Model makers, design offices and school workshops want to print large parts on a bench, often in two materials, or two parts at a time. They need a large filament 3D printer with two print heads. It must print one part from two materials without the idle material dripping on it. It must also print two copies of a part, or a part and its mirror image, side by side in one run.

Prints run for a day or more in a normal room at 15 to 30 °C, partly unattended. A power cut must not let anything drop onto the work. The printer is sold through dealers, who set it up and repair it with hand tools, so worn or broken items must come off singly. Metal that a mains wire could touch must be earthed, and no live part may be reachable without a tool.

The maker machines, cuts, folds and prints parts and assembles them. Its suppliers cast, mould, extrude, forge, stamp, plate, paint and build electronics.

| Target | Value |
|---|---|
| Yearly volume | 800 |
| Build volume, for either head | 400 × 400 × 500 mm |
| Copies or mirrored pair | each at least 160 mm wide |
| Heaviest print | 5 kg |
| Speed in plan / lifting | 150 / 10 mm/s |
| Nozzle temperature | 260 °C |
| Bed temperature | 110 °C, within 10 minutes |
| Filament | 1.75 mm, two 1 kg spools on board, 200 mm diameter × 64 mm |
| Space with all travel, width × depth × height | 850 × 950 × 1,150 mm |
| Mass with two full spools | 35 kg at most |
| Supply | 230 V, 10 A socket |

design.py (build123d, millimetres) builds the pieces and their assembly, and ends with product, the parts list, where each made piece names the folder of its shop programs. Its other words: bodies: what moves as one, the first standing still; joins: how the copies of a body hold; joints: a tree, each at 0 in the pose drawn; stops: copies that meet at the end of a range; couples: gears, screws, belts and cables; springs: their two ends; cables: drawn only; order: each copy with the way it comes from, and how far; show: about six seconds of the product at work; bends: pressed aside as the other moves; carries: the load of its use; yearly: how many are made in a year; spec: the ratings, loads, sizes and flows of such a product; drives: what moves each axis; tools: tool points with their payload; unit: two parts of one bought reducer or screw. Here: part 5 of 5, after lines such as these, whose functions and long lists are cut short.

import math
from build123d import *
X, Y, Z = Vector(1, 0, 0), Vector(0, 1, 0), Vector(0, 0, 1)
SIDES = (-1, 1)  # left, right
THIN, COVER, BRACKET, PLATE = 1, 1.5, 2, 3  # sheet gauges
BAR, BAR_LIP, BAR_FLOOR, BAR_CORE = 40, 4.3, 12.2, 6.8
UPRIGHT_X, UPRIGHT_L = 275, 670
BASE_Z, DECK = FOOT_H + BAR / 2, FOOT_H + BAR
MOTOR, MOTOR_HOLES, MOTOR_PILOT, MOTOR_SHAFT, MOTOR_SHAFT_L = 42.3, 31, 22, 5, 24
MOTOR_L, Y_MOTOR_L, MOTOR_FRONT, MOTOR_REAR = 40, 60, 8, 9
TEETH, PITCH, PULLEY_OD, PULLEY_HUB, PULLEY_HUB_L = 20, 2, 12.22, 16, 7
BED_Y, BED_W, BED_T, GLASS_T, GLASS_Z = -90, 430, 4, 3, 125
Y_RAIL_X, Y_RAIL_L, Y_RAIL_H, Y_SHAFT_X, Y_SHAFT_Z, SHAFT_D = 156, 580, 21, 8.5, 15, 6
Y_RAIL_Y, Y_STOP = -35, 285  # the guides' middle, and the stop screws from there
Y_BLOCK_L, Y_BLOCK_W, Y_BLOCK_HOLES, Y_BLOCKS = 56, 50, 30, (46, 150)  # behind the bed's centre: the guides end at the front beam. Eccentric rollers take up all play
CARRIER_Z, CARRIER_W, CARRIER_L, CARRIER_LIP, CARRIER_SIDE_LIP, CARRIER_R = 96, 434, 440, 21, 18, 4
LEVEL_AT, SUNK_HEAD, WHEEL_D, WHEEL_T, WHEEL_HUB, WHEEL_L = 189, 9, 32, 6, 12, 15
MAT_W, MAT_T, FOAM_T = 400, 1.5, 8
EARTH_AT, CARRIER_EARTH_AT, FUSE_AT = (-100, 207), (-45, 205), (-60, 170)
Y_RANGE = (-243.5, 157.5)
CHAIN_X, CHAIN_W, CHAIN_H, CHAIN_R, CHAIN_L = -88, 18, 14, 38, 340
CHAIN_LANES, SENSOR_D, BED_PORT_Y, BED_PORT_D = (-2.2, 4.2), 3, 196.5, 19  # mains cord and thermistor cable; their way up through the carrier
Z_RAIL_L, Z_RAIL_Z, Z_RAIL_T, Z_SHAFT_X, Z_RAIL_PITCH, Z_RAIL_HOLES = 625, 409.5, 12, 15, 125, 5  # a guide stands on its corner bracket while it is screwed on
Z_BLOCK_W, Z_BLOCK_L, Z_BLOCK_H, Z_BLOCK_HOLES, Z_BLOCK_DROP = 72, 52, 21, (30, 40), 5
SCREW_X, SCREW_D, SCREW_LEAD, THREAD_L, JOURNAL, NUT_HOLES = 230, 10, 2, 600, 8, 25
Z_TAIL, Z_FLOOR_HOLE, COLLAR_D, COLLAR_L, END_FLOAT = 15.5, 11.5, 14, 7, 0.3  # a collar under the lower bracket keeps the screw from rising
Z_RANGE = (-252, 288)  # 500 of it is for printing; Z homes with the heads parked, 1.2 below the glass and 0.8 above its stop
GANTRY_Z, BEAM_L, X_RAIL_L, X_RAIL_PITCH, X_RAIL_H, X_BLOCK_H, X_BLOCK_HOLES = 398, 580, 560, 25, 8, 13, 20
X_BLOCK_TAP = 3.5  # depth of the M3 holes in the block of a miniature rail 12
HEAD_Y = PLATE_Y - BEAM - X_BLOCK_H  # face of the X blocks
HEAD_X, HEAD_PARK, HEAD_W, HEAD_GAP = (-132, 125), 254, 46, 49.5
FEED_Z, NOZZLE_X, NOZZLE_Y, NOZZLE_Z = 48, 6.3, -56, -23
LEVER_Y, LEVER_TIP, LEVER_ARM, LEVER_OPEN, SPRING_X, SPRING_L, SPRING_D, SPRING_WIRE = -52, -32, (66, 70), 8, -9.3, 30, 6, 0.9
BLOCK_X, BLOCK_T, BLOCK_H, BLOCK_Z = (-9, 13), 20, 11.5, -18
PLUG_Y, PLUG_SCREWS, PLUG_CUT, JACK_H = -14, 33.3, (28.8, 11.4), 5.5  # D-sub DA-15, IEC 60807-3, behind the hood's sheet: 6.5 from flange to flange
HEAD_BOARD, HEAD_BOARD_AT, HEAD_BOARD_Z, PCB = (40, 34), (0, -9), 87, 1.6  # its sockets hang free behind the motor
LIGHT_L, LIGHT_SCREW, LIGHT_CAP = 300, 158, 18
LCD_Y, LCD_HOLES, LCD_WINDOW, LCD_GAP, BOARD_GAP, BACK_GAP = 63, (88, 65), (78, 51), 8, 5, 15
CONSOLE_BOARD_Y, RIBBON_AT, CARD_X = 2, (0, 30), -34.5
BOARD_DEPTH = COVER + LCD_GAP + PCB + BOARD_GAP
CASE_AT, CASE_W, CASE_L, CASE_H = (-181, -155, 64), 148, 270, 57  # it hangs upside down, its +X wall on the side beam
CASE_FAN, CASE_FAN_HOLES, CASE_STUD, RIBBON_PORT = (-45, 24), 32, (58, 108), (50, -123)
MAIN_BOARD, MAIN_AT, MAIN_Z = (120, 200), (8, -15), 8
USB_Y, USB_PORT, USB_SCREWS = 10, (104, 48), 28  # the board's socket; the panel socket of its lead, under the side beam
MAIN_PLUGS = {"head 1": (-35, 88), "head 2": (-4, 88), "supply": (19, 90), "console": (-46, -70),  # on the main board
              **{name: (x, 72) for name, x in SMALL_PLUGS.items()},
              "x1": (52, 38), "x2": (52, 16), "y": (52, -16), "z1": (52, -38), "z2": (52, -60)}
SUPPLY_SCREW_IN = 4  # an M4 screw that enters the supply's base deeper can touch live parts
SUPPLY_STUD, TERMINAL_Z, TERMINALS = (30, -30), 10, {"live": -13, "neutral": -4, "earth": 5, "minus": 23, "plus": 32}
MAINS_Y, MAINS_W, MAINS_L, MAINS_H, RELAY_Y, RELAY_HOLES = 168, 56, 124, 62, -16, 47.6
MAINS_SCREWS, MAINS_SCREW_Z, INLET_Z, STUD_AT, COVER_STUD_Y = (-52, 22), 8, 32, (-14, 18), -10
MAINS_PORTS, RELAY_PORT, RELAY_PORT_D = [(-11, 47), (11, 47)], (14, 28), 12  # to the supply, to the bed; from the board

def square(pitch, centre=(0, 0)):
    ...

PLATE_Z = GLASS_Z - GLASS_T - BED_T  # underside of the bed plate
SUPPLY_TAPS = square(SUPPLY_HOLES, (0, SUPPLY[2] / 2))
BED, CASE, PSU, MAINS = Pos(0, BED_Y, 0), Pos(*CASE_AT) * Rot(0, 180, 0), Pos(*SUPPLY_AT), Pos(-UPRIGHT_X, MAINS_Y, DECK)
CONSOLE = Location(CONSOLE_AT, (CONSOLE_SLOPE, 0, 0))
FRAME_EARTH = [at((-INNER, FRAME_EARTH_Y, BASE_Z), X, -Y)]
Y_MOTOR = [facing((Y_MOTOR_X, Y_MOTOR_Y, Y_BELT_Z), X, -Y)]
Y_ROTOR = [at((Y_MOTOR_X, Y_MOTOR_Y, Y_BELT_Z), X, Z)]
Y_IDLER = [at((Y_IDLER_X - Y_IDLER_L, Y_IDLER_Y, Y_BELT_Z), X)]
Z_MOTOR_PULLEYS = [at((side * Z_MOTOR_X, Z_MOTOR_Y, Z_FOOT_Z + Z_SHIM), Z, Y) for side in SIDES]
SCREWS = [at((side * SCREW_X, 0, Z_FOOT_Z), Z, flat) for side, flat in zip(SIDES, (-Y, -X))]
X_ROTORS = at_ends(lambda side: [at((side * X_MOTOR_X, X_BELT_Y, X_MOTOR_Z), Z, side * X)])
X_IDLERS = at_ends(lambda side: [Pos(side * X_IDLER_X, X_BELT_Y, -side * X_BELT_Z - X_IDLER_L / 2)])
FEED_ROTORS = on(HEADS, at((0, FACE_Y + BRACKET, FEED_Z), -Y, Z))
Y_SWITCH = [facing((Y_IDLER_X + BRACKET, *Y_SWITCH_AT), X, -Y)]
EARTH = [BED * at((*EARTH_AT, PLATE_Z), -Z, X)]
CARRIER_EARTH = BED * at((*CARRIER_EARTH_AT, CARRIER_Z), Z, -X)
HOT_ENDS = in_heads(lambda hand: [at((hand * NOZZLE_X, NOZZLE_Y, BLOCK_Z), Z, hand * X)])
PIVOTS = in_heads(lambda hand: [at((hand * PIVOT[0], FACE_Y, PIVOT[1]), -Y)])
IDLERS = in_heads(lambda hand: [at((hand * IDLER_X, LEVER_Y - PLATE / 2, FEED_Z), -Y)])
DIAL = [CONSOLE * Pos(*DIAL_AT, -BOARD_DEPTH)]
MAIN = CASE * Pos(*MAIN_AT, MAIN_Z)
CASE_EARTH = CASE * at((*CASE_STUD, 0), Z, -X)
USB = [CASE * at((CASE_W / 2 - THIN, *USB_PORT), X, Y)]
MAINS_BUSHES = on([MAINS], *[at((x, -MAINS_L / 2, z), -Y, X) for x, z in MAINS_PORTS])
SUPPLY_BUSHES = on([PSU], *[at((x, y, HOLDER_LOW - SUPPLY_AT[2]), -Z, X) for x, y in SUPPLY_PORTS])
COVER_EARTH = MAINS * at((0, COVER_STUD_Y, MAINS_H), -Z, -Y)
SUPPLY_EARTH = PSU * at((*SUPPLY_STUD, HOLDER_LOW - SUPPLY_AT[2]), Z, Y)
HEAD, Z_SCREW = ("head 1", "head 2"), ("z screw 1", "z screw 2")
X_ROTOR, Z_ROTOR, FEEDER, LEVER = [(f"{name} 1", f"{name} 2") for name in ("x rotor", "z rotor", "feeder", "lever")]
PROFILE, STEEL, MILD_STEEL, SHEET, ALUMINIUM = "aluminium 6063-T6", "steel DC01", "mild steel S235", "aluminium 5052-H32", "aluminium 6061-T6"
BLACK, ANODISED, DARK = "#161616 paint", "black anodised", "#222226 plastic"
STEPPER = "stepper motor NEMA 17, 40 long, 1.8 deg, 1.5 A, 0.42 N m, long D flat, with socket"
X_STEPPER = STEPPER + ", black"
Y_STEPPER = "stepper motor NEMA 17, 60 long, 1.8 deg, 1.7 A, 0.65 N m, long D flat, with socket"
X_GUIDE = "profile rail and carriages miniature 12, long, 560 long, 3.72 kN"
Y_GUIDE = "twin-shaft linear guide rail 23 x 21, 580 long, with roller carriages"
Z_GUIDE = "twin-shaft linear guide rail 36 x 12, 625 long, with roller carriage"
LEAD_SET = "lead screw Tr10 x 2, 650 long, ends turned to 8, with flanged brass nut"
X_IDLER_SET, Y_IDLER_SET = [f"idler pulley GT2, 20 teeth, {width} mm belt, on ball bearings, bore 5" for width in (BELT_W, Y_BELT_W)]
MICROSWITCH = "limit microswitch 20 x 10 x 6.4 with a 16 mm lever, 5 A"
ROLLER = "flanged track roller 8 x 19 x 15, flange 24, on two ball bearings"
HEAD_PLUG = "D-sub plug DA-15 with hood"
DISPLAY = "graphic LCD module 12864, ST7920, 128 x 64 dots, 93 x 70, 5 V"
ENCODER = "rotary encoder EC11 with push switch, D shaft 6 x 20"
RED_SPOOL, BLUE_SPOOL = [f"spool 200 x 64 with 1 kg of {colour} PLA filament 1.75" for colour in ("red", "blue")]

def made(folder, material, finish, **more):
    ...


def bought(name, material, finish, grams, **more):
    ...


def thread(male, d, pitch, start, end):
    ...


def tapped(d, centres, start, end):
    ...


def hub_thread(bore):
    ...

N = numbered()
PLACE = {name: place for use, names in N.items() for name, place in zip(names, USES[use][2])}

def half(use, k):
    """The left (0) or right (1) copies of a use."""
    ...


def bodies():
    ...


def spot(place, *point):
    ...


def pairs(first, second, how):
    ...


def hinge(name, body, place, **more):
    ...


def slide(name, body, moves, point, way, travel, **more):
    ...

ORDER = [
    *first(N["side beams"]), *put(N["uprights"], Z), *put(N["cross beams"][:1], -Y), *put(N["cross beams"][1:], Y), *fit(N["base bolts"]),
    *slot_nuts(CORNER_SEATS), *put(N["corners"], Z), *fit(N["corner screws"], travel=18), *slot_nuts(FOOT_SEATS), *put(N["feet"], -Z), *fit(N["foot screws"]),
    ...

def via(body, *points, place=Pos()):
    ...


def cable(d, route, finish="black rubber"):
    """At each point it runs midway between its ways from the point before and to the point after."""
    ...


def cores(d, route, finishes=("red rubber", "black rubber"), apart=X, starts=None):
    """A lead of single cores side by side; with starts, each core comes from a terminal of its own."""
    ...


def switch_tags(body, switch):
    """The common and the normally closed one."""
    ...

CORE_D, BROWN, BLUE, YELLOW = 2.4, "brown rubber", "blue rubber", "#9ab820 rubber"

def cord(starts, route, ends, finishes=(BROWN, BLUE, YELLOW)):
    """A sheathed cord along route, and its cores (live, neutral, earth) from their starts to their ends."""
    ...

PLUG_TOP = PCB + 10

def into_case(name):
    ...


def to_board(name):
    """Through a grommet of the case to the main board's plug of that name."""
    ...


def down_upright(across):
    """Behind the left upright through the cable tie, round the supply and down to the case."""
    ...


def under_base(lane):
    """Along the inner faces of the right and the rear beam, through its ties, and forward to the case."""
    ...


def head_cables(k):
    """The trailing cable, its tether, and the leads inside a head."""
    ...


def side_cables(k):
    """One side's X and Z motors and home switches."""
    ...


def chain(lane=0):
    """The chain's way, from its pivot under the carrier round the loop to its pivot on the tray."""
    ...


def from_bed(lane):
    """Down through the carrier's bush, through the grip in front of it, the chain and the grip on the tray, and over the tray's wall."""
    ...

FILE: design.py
def mains_cables():
    box = lambda *points: via("frame", *points, place=MAINS)
    holder = lambda *points: via("frame", *points, place=PSU)
    bed = lambda *points: via("bed", *points, place=BED)
    through = lambda bush: via("frame", (0, 0, 11), (0, 0, 0), (0, 0, -10), place=bush)
    tab = lambda x, z: [(x, MAINS_L / 2 - 42, z), (x, MAINS_L / 2 - 32, z)]
    live, neutral, earth = tab(7, INLET_Z + 14), tab(-7, INLET_Z + 14), tab(0, INLET_Z - 11.5)
    stud = [(STUD_AT[0] - 5, 14 - MAINS_L / 2, 38), (STUD_AT[0] - 1, 6 - MAINS_L / 2, 37), (STUD_AT[0], 4 - MAINS_L / 2, STUD_AT[1] + 14)]
    port = lambda x: [(RELAY_PORT[0] + x, y - MAINS_L / 2, RELAY_PORT[1] + x) for y in (7, 0, -7)]
    pole = lambda x, y: [(x, RELAY_Y + 0.9 * y, 31), (x, RELAY_Y + y, COVER + 20)]
    terminal = lambda name: holder((15, TERMINALS[name], TERMINAL_Z - 6), (16, TERMINALS[name], TERMINAL_Z - 14))
    frame_ring = via("frame", (14, 0, 2.5), (24, 0, 5), place=FRAME_EARTH[0])
    holder_ring = via("frame", (12, 0, COVER + 4), (18, 0, COVER + 9), place=SUPPLY_EARTH)
    plate_ring = via("bed", (14, 0, 4.7), (20, 0, 4.7), place=EARTH[0])
    under_mat = PLATE_Z - MAT_T
    to_supply = through(SUPPLY_BUSHES[0])[::-1] + via("frame", (-273, 81, 150), (-283, 83, 120)) + through(MAINS_BUSHES[0])
    to_bed = from_bed(CHAIN_LANES[0]) + via("frame", (-165, 95, 25), (-215, 75, 32), (-240, 68, 64), (-260, 76, 100)) + through(MAINS_BUSHES[1])
    to_case = through(SUPPLY_BUSHES[1])[::-1] + via("frame", (-260, 111, 153), (-238, 110, 135), (-228, 100, 70), (-190, 50, 52)) + to_board("supply")[:-2]
    board_terminal = lambda side: via("frame", *[(MAIN_PLUGS["supply"][0] + side * 2.54, MAIN_PLUGS["supply"][1] + y, PCB + z) for y, z in ((12, 9), (5, 5))], place=MAIN)
    return [*cord([terminal("live"), terminal("neutral"), holder_ring], to_supply, [box((-4, -25, 47), *live), box((-11, -25, 47), *neutral), box(*stud)]),
            *cord([bed((FUSE_AT[0], FUSE_AT[1] + 9, under_mat - 3), (FUSE_AT[0], FUSE_AT[1] + 18, under_mat - 3), (FUSE_AT[0], FUSE_AT[1] + 22, under_mat - 3), (-70, 199, 112), (-84, 200, 110)),
                   bed((-100, 185, under_mat), (-96, 192, 111)), plate_ring + bed((-82, 203, 109))], to_bed,
                  [box((0, -25, 43), *pole(-12.7, 22)), box((4, -25, 50), *neutral), box((0, -42, 42), *stud)]),
            cable(CORE_D, holder_ring + holder((24, -4, -12)) + terminal("earth")[::-1], YELLOW),
            cable(CORE_D, box(*earth[::-1], (0, 12, 34), (-12, -25, 38), *stud), YELLOW),
            cable(CORE_D, via("frame", (14, 0, THIN + 2.5), (22, 0, 7), place=COVER_EARTH) + box((14, -20, 52), (18, 10, 50), (-18, 12, 54), (-20, -25, 48), *stud), YELLOW),
            cable(CORE_D, plate_ring + via("bed", (22, 0, 8), (14, 0, PLATE + 2.5), place=CARRIER_EARTH), YELLOW),
            cable(CORE_D, box(*stud[::-1], (2, -47, 32), *port(-1.5)) + via("frame", (-250, 92, 82), (-244, 94, 58)) + frame_ring[::-1], YELLOW),
            cable(CORE_D, frame_ring + via("frame", (-242, 70, 44)) + into_case("earth") + via("frame", (22, 0, 8), (14, 0, THIN + 2.5), place=CASE_EARTH), YELLOW),
            cable(CORE_D, box(*live[::-1], (11, 9, 41), *pole(12.7, 22)), BROWN),
            cable(CORE_D, bed((FUSE_AT[0], FUSE_AT[1] - 9, under_mat - 3), (FUSE_AT[0], FUSE_AT[1] - 18, under_mat - 2), (FUSE_AT[0], FUSE_AT[1] - 26, under_mat)), BROWN),
            cable(SENSOR_D, bed((-80, 150, under_mat), (-76, 162, 114), (-74, 186, 114), (-80, 198, 112)) + from_bed(CHAIN_LANES[1]) + via("frame", (-150, 85, 32), (-172, 40, 40)) + to_board("bed sensor"), "grey rubber"),
            cable(CHAIN_H, chain(), "black plastic"),  # the energy chain's links
            *cores(1.5, box(*port(1.5)) + via("frame", (-254, 86, 90), (-232, 66, 70), (-190, 40, 42)) + to_board("relay"),
                   starts=[box(*pole(side * 12.7, -22)[::-1], (side * 6 + 8, -49, 30)) for side in (1, -1)]),  # one core to each of the relay's input screws
            *cord([terminal("plus"), terminal("minus")], to_case, [board_terminal(1), board_terminal(-1)], ("red rubber", "black rubber"))]


# Supply rails
#   230 V, 4.7 A: inlet with its switch, which cuts everything, and a slow 6.3 A fuse -> 24 V supply; -> relay -> thermal fuse -> 800 W mat
#     The bed's cord, 3 x 0.75, and its thermistor cable are made for energy chains; under the bed the cores wear glass sleeving
#   Earth: inlet -> stud in the mains box -> its cover; -> the supply's holder -> supply; -> bed plate -> carrier; -> screw in the side beam -> case
#     The side beam's toothed washer and the serrated hammer nuts cut through the anodising; the frame's bolts join its beams in bare threads and seats
#   24 V, 10.4 A: supply -> main board. It takes 8.5 A at most: seven motors 4.5 A, two heaters 3.3 A, five fans, light and relay 0.7 A
#   5 V, 1 A: regulator on the main board -> controller, drivers' logic, console, probe, switches
# Drivers and inputs, all on the main board
#   X1, X2, Y, Z1, Z2 motors: an A4988 each, 1.2 A peak a phase; a four-core lead each
#   Feeder motors (an A4988 each), heaters, sink fans and blowers (MOSFETs), thermistors, run-out switches, probe: a 15-core trailing cable to each head's board, and leads from there
#   X1, X2, Y, Z1, Z2 home switches, bed thermistor: an input and a two-core lead each
#   Relay, light, case fan: a two-core lead each. Display, dial, reset button, SD card: two 10-way ribbons. USB: a lead from the panel socket, and a TVS array on the board
#   Two-pole plugs on the main board: JST XH for inputs, PH for light and fan, Micro-Fit for the relay; in a head: XH for the heater, PH for the fans, ZH for inputs
CABLES = [
    *head_cables(0), *head_cables(1), *side_cables(0), *side_cables(1), *mains_cables(),
    cable(4, via("frame", *[spot(Y_MOTOR[0], 0, -MOTOR / 2 - out, 4.5 - Y_MOTOR_L) for out in (4, 10)], (-64, -215, 58), (-62, -170, 14), (-62, 40, 10), (-66, 66, 24), (-100, 66, 33), (-160, 40, 36)) + to_board("y")),
    *cores(1.3, via("frame", (16, 214, 81), (32, 220, 78), (52, 206, 73), (55, 186, 68), (50, 181, 57), (35, 184, 53)) + under_base(4)[3:] + to_board("y switch"), starts=switch_tags("frame", Y_SWITCH[0])),
    *cores(1.1, via("frame", (-LIGHT_L / 2, 0, 726), (-165, 1, 727), (-205, 12, 731), (-240, 25, 720), (-262, 26, 700)) + down_upright(9.5) + to_board("light"), apart=X + Y),
    *cores(1, via("frame", (CASE_FAN[0] - 14, CASE_L / 2 - 11, 36), (CASE_FAN[0] - 8, CASE_L / 2 - 30, 36), place=CASE)
          + via("frame", *[(MAIN_PLUGS["case fan"][0], MAIN_PLUGS["case fan"][1] + y, PLUG_TOP + z) for y, z in ((5, 10), (0, 0))], place=MAIN)),
    *cores(1, via("frame", *[(x, RIBBON_AT[1] + y, -BOARD_DEPTH - PCB - z) for x, y, z in ((0, 0, 9), (8, 2, 11.5), (24, 7, 11), (52, 8, 10))], place=CONSOLE) + via("frame", (-270, -264, 73), (-245, -276, 76))
          + via("frame", *[(RIBBON_PORT[0] - x, RIBBON_PORT[1] + y, z) for x, y, z in ((0, 0, -5), (0, 0, 10), (10, 8, 26), (60, 30, 33))], place=CASE)
          + via("frame", *[(*MAIN_PLUGS["console"], PLUG_TOP + z) for z in (10, 0)], place=MAIN), ("grey rubber",) * 2, Y),
    cable(4, via("frame", (0, 0, -24), (0, 0, -34), place=USB[0]) + via("frame", (-20, 80, 46), (-60, 45, 30), (-62, USB_Y + 12, 13), (-55, USB_Y, MAIN_Z + PCB + 2), place=CASE)),
]

PARK = [-HEAD_PARK - HEAD_X[0], HEAD_PARK - HEAD_X[1]]
X_RANGES = [(PARK[0], HEAD_PARK - HEAD_GAP - HEAD_X[0]), (HEAD_GAP - HEAD_PARK - HEAD_X[1], PARK[1])]
BELT_RATIO = 360 / (TEETH * PITCH)  # degrees of a pulley for each millimetre of its belt

product = {
    "name": "Twin-head 3D printer",
    "yearly": 800,
    "pieces": {
        "Side beam": made("side_beam", PROFILE, ANODISED),
        "Cross beam": made("cross_beam", PROFILE, ANODISED),
        "Top beam": made("top_beam", PROFILE, ANODISED),
        "Upright": made("upright", PROFILE, ANODISED),
        "X beam": made("x_beam", PROFILE, ANODISED),
        "Y motor bracket": made("y_motor_bracket", MILD_STEEL, BLACK),
        "Y idler bracket": made("y_idler_bracket", MILD_STEEL, BLACK),
        "Chain tray": made("chain_tray", STEEL, BLACK),
        "Left Z motor bracket": made("z_motor_bracket_left", MILD_STEEL, BLACK),
        "Right Z motor bracket": made("z_motor_bracket_right", MILD_STEEL, BLACK),
        "Z switch plate": made("z_switch_plate", SHEET, ANODISED),
        "Left gantry plate": made("gantry_plate_left", MILD_STEEL, BLACK),
        "Right gantry plate": made("gantry_plate_right", MILD_STEEL, BLACK),
        "Left X motor bracket": made("x_motor_bracket_left", MILD_STEEL, BLACK),
        "Right X motor bracket": made("x_motor_bracket_right", MILD_STEEL, BLACK),
        "Left end cover": made("end_cover_left", STEEL, BLACK),
        "Right end cover": made("end_cover_right", STEEL, BLACK),
        "Carriage": made("carriage", MILD_STEEL, BLACK),
        "Hood": made("hood", STEEL, BLACK),
        "Feeder lever": made("feeder_lever", MILD_STEEL, BLACK),
        "Spool holder": made("spool_holder", MILD_STEEL, BLACK),
        "Console": made("console", STEEL, BLACK),
        "Console back": made("console_back", STEEL, BLACK),
        "Case": made("case", STEEL, BLACK),
        "Case lid": made("case_lid", STEEL, BLACK),
        "Supply holder": made("supply_holder", STEEL, BLACK),
        "Terminal cover": made("terminal_cover", "PC V0", "black plastic"),
        "Mains box": made("mains_box", STEEL, BLACK),
        "Mains cover": made("mains_cover", STEEL, BLACK),
        "Bed carrier": made("bed_carrier", SHEET, BLACK),
        "Bed plate": made("bed_plate", ALUMINIUM, "aluminium"),
        "Shroud": made("shroud", SHEET, "red anodised"),
        "Heat sink": made("heat_sink", ALUMINIUM, "red anodised"),
        "Heater block": made("heater_block", ALUMINIUM, "aluminium"),
        "Levelling wheel": made("levelling_wheel", ALUMINIUM, "aluminium", threads=tapped(4, [(0, 0)], 0, WHEEL_L)),
        "Long idler spacer": made("long_spacer", ALUMINIUM, "aluminium"),
        "Short idler spacer": made("short_spacer", ALUMINIUM, "aluminium"),
        "Heat break": made("heat_break", "stainless steel 303", "stainless steel"),
        "Feed wheel": made("feed_wheel", "stainless steel 420", "stainless steel"),
        "Lever bush": made("lever_bush", "brass C360", "brass"),
        "Bed spring": made("bed_spring", "stainless steel 304", "stainless steel"),
        "Feeder spring": made("feeder_spring", "stainless steel 304", "stainless steel"),
        "Y belt clamp": made("y_clamp", "PA12", DARK),
        "X belt clamp": made("x_clamp", "PA12", DARK),
        "Left duct": made("duct_left", "PA12", DARK),
        "Right duct": made("duct_right", "PA12", DARK),
        "Z bearing bracket": made("z_bracket", "PA6-GF30", DARK),
        "Left purge bucket": made("bucket_left", "ABS", DARK),
        "Right purge bucket": made("bucket_right", "ABS", DARK),
        "Main board": made("main_board", "FR4", "green plastic"),
        "Console board": made("console_board", "FR4", "green plastic"),
        "Head board": made("head_board", "FR4", "green plastic"),
        "End cap": bought("end cap for profile 40 x 40", "PA6", "black plastic", 7),
        "Corner bracket": bought("corner bracket for profile 40, 32 x 32 x 28", "aluminium A380", "black paint", 28),
        "Foot": bought("rubber foot 33 x 25, screw hole M5", "rubber", "black rubber", 20),
        "Slot nut M5": bought("hammer nut for profile 40, slot 8, M5, serrated, with spring leaf, steel", "mild steel", "zinc steel", 5.1, threads=tapped(5, [(0, 0)], 2.2, -5)),
        "Slot nut M4": bought("hammer nut for profile 40, slot 8, M4, serrated, with spring leaf, steel", "mild steel", "zinc steel", 5.5, threads=tapped(4, [(0, 0)], 2.2, -5)),
        "Beam nut M5": bought("hammer nut for profile 20, slot 6, M5, steel", "mild steel", "zinc steel", 1, threads=tapped(5, [(0, 0)], 1.3, -3.1)),
        "Beam nut M3": bought("hammer nut for profile 20, slot 6, M3, steel", "mild steel", "zinc steel", 1.3, threads=tapped(3, [(0, 0)], 1.3, -3.1)),
        "Y guide": bought(Y_GUIDE, "aluminium 6063-T6", "aluminium", 760, threads=tapped(5, [(0, -Y_STOP), (0, Y_STOP)], Y_RAIL_H, Y_RAIL_H - 12)),
        "Y block": bought(Y_GUIDE, "aluminium 6061-T6", "dark grey paint", 90, threads=tapped(4, square(Y_BLOCK_HOLES), CARRIER_Z - DECK, CARRIER_Z - DECK - 8)),
        "Z guide": bought(Z_GUIDE, "aluminium 6063-T6", "#3c3e40 paint", 810),
        "Z block": bought(Z_GUIDE, "aluminium 6061-T6", "black paint", 115, threads=tapped(5, square(Z_BLOCK_HOLES), Z_BLOCK_H, Z_BLOCK_H - 8)),
        "X rail": bought(X_GUIDE, "bearing steel", "blackened steel", 364),
        "X block": bought(X_GUIDE, "bearing steel", "ground steel", 54, threads=tapped(3, square(X_BLOCK_HOLES), X_BLOCK_H, X_BLOCK_H - X_BLOCK_TAP)),
        "Lead screw": bought(LEAD_SET, "stainless steel 304", "stainless steel", 324),
        "Lead nut": bought(LEAD_SET, "brass", "brass", 40, threads=tapped(4, [(-NUT_HOLES / 2, 0), (NUT_HOLES / 2, 0)], 0, -6)),
        "Collar": bought("set collar 8 x 14 x 7, for a set screw M3", "mild steel", "zinc steel", 5.5, threads=[thread(False, 3, 0.5, (COLLAR_D / 2, 0, COLLAR_L / 2), (JOURNAL / 2, 0, COLLAR_L / 2))]),
        "Z bearing inner ring": {"bought": "BEARING 688"},
        "Z bearing outer ring": {"bought": "BEARING 688"},
        "Idler bearing inner ring": {"bought": "BEARING 623"},
        "Idler bearing outer ring": {"bought": "BEARING 623"},
        "Z shim": bought("shim ring 8 x 10.5 x 0.5", "spring steel", "zinc steel", 0.15),
        "Idler shim": bought("shim ring 3 x 5 x 0.5", "spring steel", "zinc steel", 0.05),
        "Motor caps": bought(STEPPER, "die-cast aluminium", "aluminium", 53, threads=tapped(3, square(MOTOR_HOLES), 0, -4.5)),
        "Motor stator": bought(STEPPER, "laminated steel", "black paint", 223),
        "Motor shaft": bought(STEPPER, "stainless steel 303", "ground steel", 4),
        "X motor caps": bought(X_STEPPER, "die-cast aluminium", "black paint", 53, threads=tapped(3, square(MOTOR_HOLES), 0, -4.5)),
        "X motor stator": bought(X_STEPPER, "laminated steel", "black paint", 223),
        "X motor shaft": bought(X_STEPPER, "stainless steel 303", "ground steel", 4),
        "Y motor caps": bought(Y_STEPPER, "die-cast aluminium", "dark grey paint", 53, threads=tapped(3, square(MOTOR_HOLES), 0, -4.5)),
        "Y motor stator": bought(Y_STEPPER, "laminated steel", "black paint", 420),
        "Y motor shaft": bought(Y_STEPPER, "stainless steel 303", "ground steel", 4),
        "Pulley": bought("timing pulley GT2, 20 teeth, 6 mm belt, bore 5", "aluminium", "aluminium", 6, threads=hub_thread(MOTOR_SHAFT)),
        "Y pulley": bought("timing pulley GT2, 20 teeth, 10 mm belt, bore 5", "aluminium", "aluminium", 7, threads=hub_thread(MOTOR_SHAFT)),
        "Screw pulley": bought("timing pulley GT2, 20 teeth, 6 mm belt, bore 8", "aluminium", "aluminium", 5, threads=hub_thread(JOURNAL)),

        "X idler sleeve": bought(X_IDLER_SET, "bearing steel", "ground steel", 2),
        "X idler": bought(X_IDLER_SET, "aluminium", "aluminium", 3),
        "Y idler sleeve": bought(Y_IDLER_SET, "bearing steel", "ground steel", 3),
        "Y idler": bought(Y_IDLER_SET, "aluminium", "aluminium", 4),
        "X belt": bought("timing belt GT2, 6 wide, 1250 long", "rubber", "#2a2a2a rubber", 9, flexible=True),
        "Y belt": bought("timing belt GT2, 10 wide, 1052 long", "rubber", "black rubber", 13, flexible=True),
        "Z belt": bought("timing belt GT2, 6 wide, endless, 140 long", "rubber", "black rubber", 1, flexible=True),
        "Belt tail": bought("timing belt GT2, 6 wide, end doubled back", "rubber", "black rubber", 0.4, flexible=True),
        "Belt crimp": bought("crimp sleeve for a 6 mm belt", "brass", "brass", 0.7),
        "Switch": bought(MICROSWITCH, "pbt", "black plastic", 1.6),
        "Switch lever": bought(MICROSWITCH, "stainless spring steel 301", "stainless steel", 0.15, flexible=True),
        "Glass": bought("coated borosilicate glass 430 x 430 x 3", "glass", "#8c8c80 paint", 1240),
        "Glass clip": bought("spring clip for a glass bed, 7 mm, 42 wide", "stainless spring steel 301", "blackened steel", 2.2, flexible=True),
        "Chain end": bought("end bracket of an energy chain 14 x 18, R38, 340 long", "PA6-GF30", "black plastic", 2.2),
        "Cord grip": bought("two-part cable clamp 26 x 13 x 8 for cables of 6.8 and 3", "PA6", "black plastic", 2.5),
        "Snap bush": bought("nylon snap bushing, hole 19, bore 15.8, 3 mm panel", "PA6", "black plastic", 0.9, flexible=True),
        "Heater mat": bought("silicone heater mat 400 x 400, 230 V 800 W, with thermistor, self-adhesive", "silicone", "#c8502d rubber", 406),
        "Insulation": bought("foil-faced melamine foam 400 x 400 x 8, self-adhesive", "foam", "grey plastic", 60),
        "Thermal fuse": bought("thermal fuse 157 C, 250 V 10 A", "ceramic", "white plastic", 3),
        "Fuse cap": bought("silicone terminal cap 50 x 18 x 7 for a heater mat", "silicone", "#c8502d rubber", 4),
        "Ring terminal": bought("ring terminal for M4, bare", "copper", "zinc steel", 0.8),
        "Earth washer": bought("serrated lock washer M4", "spring steel", "zinc steel", 0.3),
        "Contact washer": bought("toothed contact washer M4 x 14", "spring steel", "zinc steel", 1.1),
        "Brush": bought("silicone nozzle brush 14 x 12 x 8 with a barbed peg", "silicone", "#b09a70 rubber", 0.8),
        "Thumb screw": bought("thumb screw M4 x 10, round head 14", "mild steel", "blackened steel", 7, threads=[thread(True, 4, 0.7, (0, 0, 0), (0, 0, -10))]),
        "Guide tube": bought("PTFE tube 4 x 2, 43.5 long", "PTFE", "white plastic", 1, flexible=True),
        "Inlet tube": bought("PTFE tube 4 x 2, 28.5 long", "PTFE", "white plastic", 0.6, flexible=True),
        "Filament eye": bought("nylon snap bushing, hole 6.4, bore 3.2, 1 mm panel", "PA6", "black plastic", 0.15, flexible=True),
        "Nozzle": bought("brass nozzle M6, 0.4 mm, for 1.75 filament", "brass", "brass", 2, threads=[thread(True, 6, 1, (0, 0, 5), (0, 0, 10))]),
        "Cartridge heater": bought("cartridge heater 6 x 20, 24 V 40 W", "stainless steel 304", "stainless steel", 4),
        "Thermistor": bought("cartridge thermistor 3 x 20, NTC 100 k", "stainless steel 304", "stainless steel", 1),
        "Sock": bought("silicone sock for a heater block", "silicone", "black rubber", 2),
        "Probe": bought("retracting-pin bed probe 5 V", "PC", "white plastic", 10),
        "Sink fan": bought("axial fan 25 x 25 x 10, 24 V 1.2 W", "PBT-GF30", "black plastic", 7),
        "Case fan": bought("axial fan 40 x 40 x 10, 24 V 1.2 W", "PBT-GF30", "black plastic", 14),
        "Blower": bought("radial blower fan 46 x 37 x 10, 24 V 2 W", "PBT-GF30", "#303030 plastic", 14),
        "Head socket": bought("D-sub socket DA-15, upright, for a board", "PBT-GF30", "zinc steel", 8, threads=tapped(3, [(-PLUG_SCREWS / 2, 0), (PLUG_SCREWS / 2, 0)], 0, -7)),
        "Jack screw": bought("D-sub jack screw M3", "brass", "zinc steel", 1, threads=[thread(True, 3, 0.5, (0, 0, 0), (0, 0, -6)), *tapped(3, [(0, 0)], JACK_H, 0.5)]),
        "Head plug": bought(HEAD_PLUG, "ABS", "#484848 plastic", 20),
        "Plug boot": bought(HEAD_PLUG, "PVC", "light grey plastic", 2),
        "Plug screw": bought("D-sub thumb screw M3", "mild steel", "chrome", 2, threads=[thread(True, 3, 0.5, (0, 0, -4), (0, 0, -9.5))]),
        "Cable hook": bought("carabiner hook 46 x 20", "aluminium", "#c0281e paint", 3),
        "Roller sleeve": bought(ROLLER, "bearing steel", "ground steel", 9),
        "Roller": bought(ROLLER, "bearing steel", "chrome", 11),
        "Run-out switch": bought("filament run-out switch 38 x 16 x 13.5, with a socket for a 4 mm tube", "ABS", "black plastic", 8),
        "Red spool": bought(RED_SPOOL, "PS", "black plastic", 220, prop=True),
        "Red filament": bought(RED_SPOOL, "PLA", "#e0281e plastic", 1000, prop=True),
        "Blue spool": bought(BLUE_SPOOL, "PS", "black plastic", 220, prop=True),
        "Blue filament": bought(BLUE_SPOOL, "PLA", "#1450c8 plastic", 1000, prop=True),
        "Left print": bought("printed model of a left hand, the printer's work", "PLA", "#1478e6 plastic", 160, prop=True),
        "Right print": bought("printed model of a right hand, the printer's work", "PLA", "#1478e6 plastic", 160, prop=True),
        "Cable tie": bought("cable tie 150 long with a screw tab for M5", "PA6", "black plastic", 1.5),
        "Small cable tie": bought("cable tie 100 long with a screw tab for M5", "PA6", "black plastic", 0.8),
        "Pull stop": bought("cable tie 3.6 x 100", "PA6", "black plastic", 0.4),
        "Cable clip 6": bought("nylon P-clip 6 mm, 10 wide, M4, black", "PA6", "black plastic", 0.6, flexible=True),
        "Cable saddle": bought("cable saddle clamp 44 x 24 x 10 for a cable of 6.5", "PA6", "dark grey plastic", 6),
        "Cord bush": bought("strain relief bushing, hole 12 x 10.8, round cord 6.8", "PA6", "black plastic", 1.4),
        "Light bar": bought("LED light bar 300 long, 24 V 4 W", "PC", "white plastic", 60),
        "Display": bought(DISPLAY, "FR4", "black paint", 55),
        "Display glass": bought(DISPLAY, "glass", "#141466 plastic", 20),
        "Spacer 8": bought("nylon spacer 3.2 x 5 x 8", "PA6", "black plastic", 0.1),
        "Spacer 5": bought("nylon spacer 3.2 x 5 x 5", "PA6", "black plastic", 0.1),
        "Standoff M3x15": bought("hexagon standoff M3 x 15", "brass", "brass", 2, threads=tapped(3, [(0, 0)], 0, BACK_GAP)),
        "Encoder": bought(ENCODER, "zinc", "zinc steel", 3),
        "Encoder shaft": bought(ENCODER, "aluminium", "aluminium", 1.5),
        "Knob": bought("control knob for shaft 6 mm D, 14 x 12, red", "ABS", "#d81e2c plastic", 1.5),
        "Reset button": bought("tactile switch 6 x 6 x 17", "PA6", "black plastic", 0.5),
        "Power supply": bought("enclosed power supply 230 V to 24 V 250 W, 10.4 A, 160 x 98 x 50", "aluminium", "aluminium", 560, threads=[thread(False, 4, 0.7, (0, y, z), (SUPPLY_SCREW_IN, y, z)) for y, z in SUPPLY_TAPS]),
        "Relay": bought("panel-mount solid state relay 45 x 60, 25 A at 230 V AC, input 24 V", "PBT-GF30", "light grey plastic", 100),
        "Mains inlet": bought("IEC appliance inlet with switch and fuse, C14, 10 A, snap-in, 1.5 mm", "PA6", "black plastic", 25),
        "USB socket": bought("USB-B panel socket with a lead to an angled mini-B plug", "PVC", "black plastic", 20, threads=tapped(3, [(-USB_SCREWS / 2, 0), (USB_SCREWS / 2, 0)], 0, -7)),
        "Grommet 25": bought("rubber grommet 25 x 19, 1 mm panel", "rubber", "black rubber", 2.5),
        "Grommet 12": bought("rubber grommet 12 x 8, 1.5 mm panel", "rubber", "black rubber", 0.6),
        "Cap screw M8x45": {"bought": "ISO4762 M8x45"},
        "Cap screw M5x25": {"bought": "ISO4762 M5x25"},
        "Cap screw M5x16": {"bought": "ISO4762 M5x16"},
        "Cap screw M5x10": {"bought": "ISO4762 M5x10"},
        "Cap screw M3x22": {"bought": "ISO4762 M3x22"},
        "Cap screw M3x20": {"bought": "ISO4762 M3x20"},
        "Cap screw M3x16": {"bought": "ISO4762 M3x16"},
        "Cap screw M3x12": {"bought": "ISO4762 M3x12"},
        "Cap screw M3x8": {"bought": "ISO4762 M3x8"},
        "Cap screw M8x25": {"bought": "ISO4762 M8x25", "finish": "blackened steel"},
        "Cap screw M4x10": {"bought": "ISO4762 M4x10", "finish": "blackened steel"},
        "Cap screw M2x10": {"bought": "ISO4762 M2x10", "finish": "blackened steel"},
        "Button screw M5x12": {"bought": "ISO7380 M5x12", "finish": "blackened steel"},
        "Button screw M5x10": {"bought": "ISO7380 M5x10", "finish": "blackened steel"},
        "Button screw M5x8": {"bought": "ISO7380 M5x8", "finish": "blackened steel"},
        "Button screw M4x12": {"bought": "ISO7380 M4x12", "finish": "blackened steel"},
        "Button screw M4x10": {"bought": "ISO7380 M4x10", "finish": "blackened steel"},
        "Button screw M4x8": {"bought": "ISO7380 M4x8", "finish": "blackened steel"},
        "Button screw M4x5": {"bought": "ISO7380 M4x5", "finish": "blackened steel"},
        "Earth screw M4x10": {"bought": "ISO7380 M4x10", "finish": "zinc steel"},
        "Button screw M3x8": {"bought": "ISO7380 M3x8", "finish": "blackened steel"},
        "Button screw M3x6": {"bought": "ISO7380 M3x6", "finish": "blackened steel"},
        "Button screw M3x5": {"bought": "ISO7380 M3x5", "finish": "blackened steel"},
        "Button screw M2.5x14": {"bought": "ISO7380 M2.5x14", "finish": "blackened steel"},
        "Button screw M3x25": {"bought": "ISO7380 M3x25"},
        "Sunk screw M4x40": {"bought": "ISO10642 M4x40"},
        "Sunk screw M4x12": {"bought": "ISO10642 M4x12"},
        "Set screw M3x16": {"bought": "ISO4026 M3x16"},
        "Set screw M3x5": {"bought": "ISO4026 M3x5"},
        "Set screw M3x4": {"bought": "ISO4026 M3x4"},
        "Set screw M3x3": {"bought": "ISO4026 M3x3"},
        "Tapping screw 4.2x9.5": {"bought": "TAPPING 4.2x9.5", "finish": "blackened steel"},
        "Tapping screw 2.9x13": {"bought": "TAPPING 2.9x13", "finish": "blackened steel"},
        "Tapping screw 2.2x9.5": {"bought": "TAPPING 2.2x9.5", "finish": "blackened steel"},
        "Stud M5x35": {"bought": "STUD M5x35"},
        "Stud M5x25": {"bought": "STUD M5x25"},
        "Stud M4x10": {"bought": "STUD M4x10"},
        "Clinch standoff": {"bought": "STANDOFF M3x8"},
        "Nut M8": {"bought": "ISO4032 M8", "finish": "blackened steel"},
        "Nut M4": {"bought": "ISO4032 M4"},
        "Nut M3": {"bought": "ISO4032 M3"},
        "Nut M2.5": {"bought": "ISO4032 M2.5"},
        "Nut M2": {"bought": "ISO4032 M2"},
        "Clinch nut M4": {"bought": "CLINCH M4"},
        "Clinch nut M3": {"bought": "CLINCH M3"},
        "Washer M4": {"bought": "ISO7089 M4", "finish": "blackened steel"},
        "Lock nut M5": {"bought": "ISO7040 M5"},
        "Washer M3": {"bought": "ISO7089 M3"},
    },
    "bodies": bodies(),
    "joins": [
        *[[cap, beam, "press"] for cap, beam in zip(N["end caps"], [beam for beam in N["cross beams"] + N["top beam"] for _ in SIDES])],
        *[[ring, bracket, "press"] for ring, bracket in zip(N["lower outer rings"] + N["upper outer rings"], N["z brackets"])],
        *pairs("lower inner rings", "lead screws", "press"), *pairs("upper inner rings", "lead screws", "press"),  # push fits; the screw grows through the upper one
        *pairs("glass clips", "glass", "clamp"), *pairs("glass clips", "bed plate", "clamp"),
        *pairs("mat", "bed plate", "glue"), *pairs("foam", "mat", "glue"), *pairs("fuse", "mat", "glue"), *pairs("fuse cap", "mat", "glue"),
        *pairs("long stud", "left x bracket", "press"), *pairs("short stud", "right x bracket", "press"),
        *[join for use, sheet in (("box stud", "mains box"), ("mains box nuts", "mains box"), ("mains cover stud", "mains cover"), ("holder stud", "supply holder"), ("carrier stud", "carrier"),
                                  ("carrier chain nuts", "carrier"), ("tray chain nuts", "tray"), ("bay nuts", "supply holder"), ("board posts", "case"), ("lid nuts", "case"), ("case stud", "case")) for join in pairs(use, sheet, "press")],
        *[[nut, *N[f"{hand} {sheet}"], "press"] for k, hand in enumerate(("left", "right"))
          for use, sheet in (("x bracket nuts", "x bracket"), ("thumb nuts", "x bracket"), ("cover nuts", "x bracket"), ("brace nuts", "cover"), ("gantry clip nuts", "plate")) for nut in half(use, k)],
        *[[nut, N[sheet][k], "press"] for k in (0, 1) for use, sheet in (("saddle nuts", "holders"), ("run-out nuts", "carriages"), ("hood nuts", "carriages")) for nut in half(use, k)],
        *[[nut, N["carriages"][0], "press"] for nut in N["probe nuts"]],
        [N["brushes"][0], *N["left bucket"], "snap"], [N["brushes"][1], *N["right bucket"], "snap"],
        *pairs("belt crimps", "belt tails", "clamp"),  # crimped round the tail and its run together; the X and Y belts are open lengths, drawn closed
        *pairs("socks", "heater blocks", "snap"), *pairs("tubes", "breaks", "press"), *pairs("inlet tubes", "run-outs", "press"),
        *pairs("sockets", "head boards", "solder"), *pairs("lcd", "console board", "solder"), *pairs("encoder", "console board", "solder"), *pairs("reset", "console board", "solder"), *pairs("knob", "encoder shaft", "press"),
        *pairs("inlet", "mains box", "snap"), *pairs("mains bushes", "mains box", "snap"), *pairs("supply bushes", "supply holder", "snap"), *pairs("eyes", "hoods", "snap"), *pairs("carrier bush", "carrier", "snap"),
        *[[spool, roller, "rests"] for k, spool in enumerate(N["red spool"] + N["blue spool"]) for roller in half("rollers", k)],
        *pairs("left print", "glass", "rests"), *pairs("right print", "glass", "rests"),  # they stick to the glass until it has cooled
    ],
    "joints": [
        slide("y", "frame", "bed", (Y_RAIL_X, BED_Y, DECK + Y_SHAFT_Z), Y, Y_RANGE),
        slide("z", "frame", "gantry", (UPRIGHT_X, -BAR / 2 - Z_RAIL_T / 2, GANTRY_Z), Z, Z_RANGE, after={"x1": PARK[0], "x2": PARK[1]}),  # the heads first park beside the bed
        *[slide(f"x{k + 1}", "gantry", HEAD[k], (HEAD_X[k], HEAD_Y + X_BLOCK_H - X_RAIL_H / 2, GANTRY_Z), X, X_RANGES[k], after={f"x{2 - k}": PARK[1 - k]}) for k in (0, 1)],
        *[hinge(f"e{k + 1}", HEAD[k], FEED_ROTORS[k], moves=FEEDER[k]) for k in (0, 1)],
        hinge("y rotor", "frame", Y_ROTOR[0]), hinge("y idler", "frame", Y_IDLER[0]), hinge("knob", "frame", DIAL[0]),
        *[hinge(Z_SCREW[k], "frame", SCREWS[k]) for k in (0, 1)], *[hinge(Z_ROTOR[k], "frame", Z_MOTOR_PULLEYS[k]) for k in (0, 1)],
        *[hinge(X_ROTOR[k], "gantry", X_ROTORS[k]) for k in (0, 1)], *[hinge(f"x idler {k + 1}", "gantry", X_IDLERS[1 - k]) for k in (0, 1)],
        *[hinge(LEVER[k], HEAD[k], PIVOTS[k], range=sorted((0, -SIDES[k] * LEVER_OPEN))) for k in (0, 1)],
        *[hinge(f"feed idler {k + 1}", LEVER[k], IDLERS[k]) for k in (0, 1)],
    ],
    "stops": [
        {"joint": "y", "at": Y_RANGE[0], "between": [N["y blocks"][0], N["y stops"][0]]}, {"joint": "y", "at": Y_RANGE[1], "between": [N["y blocks"][1], N["y stops"][1]]},
        {"joint": "z", "at": Z_RANGE[0], "between": [*N["left plate"], N["z switch plates"][0]]}, {"joint": "z", "at": Z_RANGE[1], "between": [*N["left plate"], N["z brackets"][2]]},
        {"joint": "x1", "at": PARK[0], "between": [N["carriages"][0], *N["left x bracket"]]}, {"joint": "x2", "at": PARK[1], "between": [N["carriages"][1], *N["right x bracket"]]},
        *[{"joint": LEVER[k], "at": -SIDES[k] * LEVER_OPEN, "between": [N["levers"][k], N["shrouds"][k]]} for k in (0, 1)],
    ],
    "couples": [
        {"follows": "y rotor", "drive": "y", "ratio": -BELT_RATIO, "between": [*N["y pulley"], *N["y clamp"]], "belt": N["y belt"][0]},
        {"follows": "y idler", "drive": "y rotor", "between": [*N["y pulley"], *N["y idler"]], "belt": N["y belt"][0]},
        *[{"follows": X_ROTOR[k], "drive": f"x{k + 1}", "ratio": BELT_RATIO, "between": [N["x pulleys"][k], N["x clamps"][k]], "belt": N["x belts"][k]} for k in (0, 1)],
        *[{"follows": f"x idler {k + 1}", "drive": X_ROTOR[k], "between": [N["x pulleys"][k], N["x idlers"][1 - k]], "belt": N["x belts"][k]} for k in (0, 1)],
        *[{"follows": Z_SCREW[k], "drive": "z", "ratio": -360 / SCREW_LEAD, "between": [N["lead screws"][k], N["lead nuts"][k]], "unit": True} for k in (0, 1)],
        *[{"follows": Z_ROTOR[k], "drive": Z_SCREW[k], "between": [N["screw pulleys"][k], N["z pulleys"][k]], "belt": N["z belts"][k]} for k in (0, 1)],
    ],
    # Rated: at the drivers' setting of 0.85 A RMS; peak: at their limit of 1.4 A RMS. The Z screws give a quarter of their work and hold without current
    "drives": [
        {"joint": "y", "by": [*N["y caps"], *N["y shaft"]], "rated": 45, "peak": 85, "speed": 150},
        *[{"joint": "z", "by": [N["z caps"][k], N["z shafts"][k]], "rated": 150, "peak": 310, "speed": 10} for k in (0, 1)],
        *[{"joint": f"x{k + 1}", "by": [N["x caps"][k], N["x shafts"][k]], "rated": 26, "peak": 62, "speed": 150} for k in (0, 1)],
        *[{"joint": f"e{k + 1}", "by": [N["feed caps"][k], N["feed shafts"][k]], "rated": 0.21, "peak": 0.39, "speed": 415} for k in (0, 1)],
    ],
    "tools": [*[{"on": N["nozzles"][k], "at": spot(HOT_ENDS[k], 0, 0, NOZZLE_Z - BLOCK_Z), "payload_kg": 0} for k in (0, 1)], {"on": N["glass"][0], "at": [0, BED_Y, GLASS_Z], "payload_kg": 5}],
    "springs": [{"copy": N["feeder springs"][k], "from": [HEAD[k], spot(PLACE[N["feeder springs"][k]], 0, 0, 0)], "to": [LEVER[k], spot(PLACE[N["feeder springs"][k]], 0, 0, SPRING_L)]} for k in (0, 1)],
    "bends": [[*N["y switch lever"], *N["y clamp"]], *[list(pair) for pair in zip(N["z switch levers"] + N["x switch levers"] + N["brushes"], N["strikers"] + N["shrouds"] + N["nozzles"])]],
    "cables": CABLES,
    "order": ORDER,
    "show": [
        {"move": {"x1": 70, "x2": -63, "y": 30, "e1": -360, "e2": 360}, "seconds": 0.9},
        {"move": {"x1": -15, "x2": 22, "y": -10, "z": 3, "e1": -720, "e2": 720}, "seconds": 0.9},
        {"move": {"x1": 70, "x2": -63, "y": 60, "z": 6, "e1": -1080, "e2": 1080}, "seconds": 0.9},
        {"move": {"x1": PARK[0] + 3, "x2": PARK[1] - 3, "y": 155, "z": 120}, "seconds": 1.4},
        {"move": {"y": -220, "z": 240}, "seconds": 1.5},
        {"move": {"x1": 0, "x2": 0, "y": 0, "z": 0}, "seconds": 1.4},
    ],
    "carries": [{"on": N["glass"], "newtons": 50}],
    "spec": {"grams": 30000, "volts": 230, "watts": 1050, "hot": {**dict.fromkeys(N["heaters"], 260), N["mat"][0]: 110}},
}
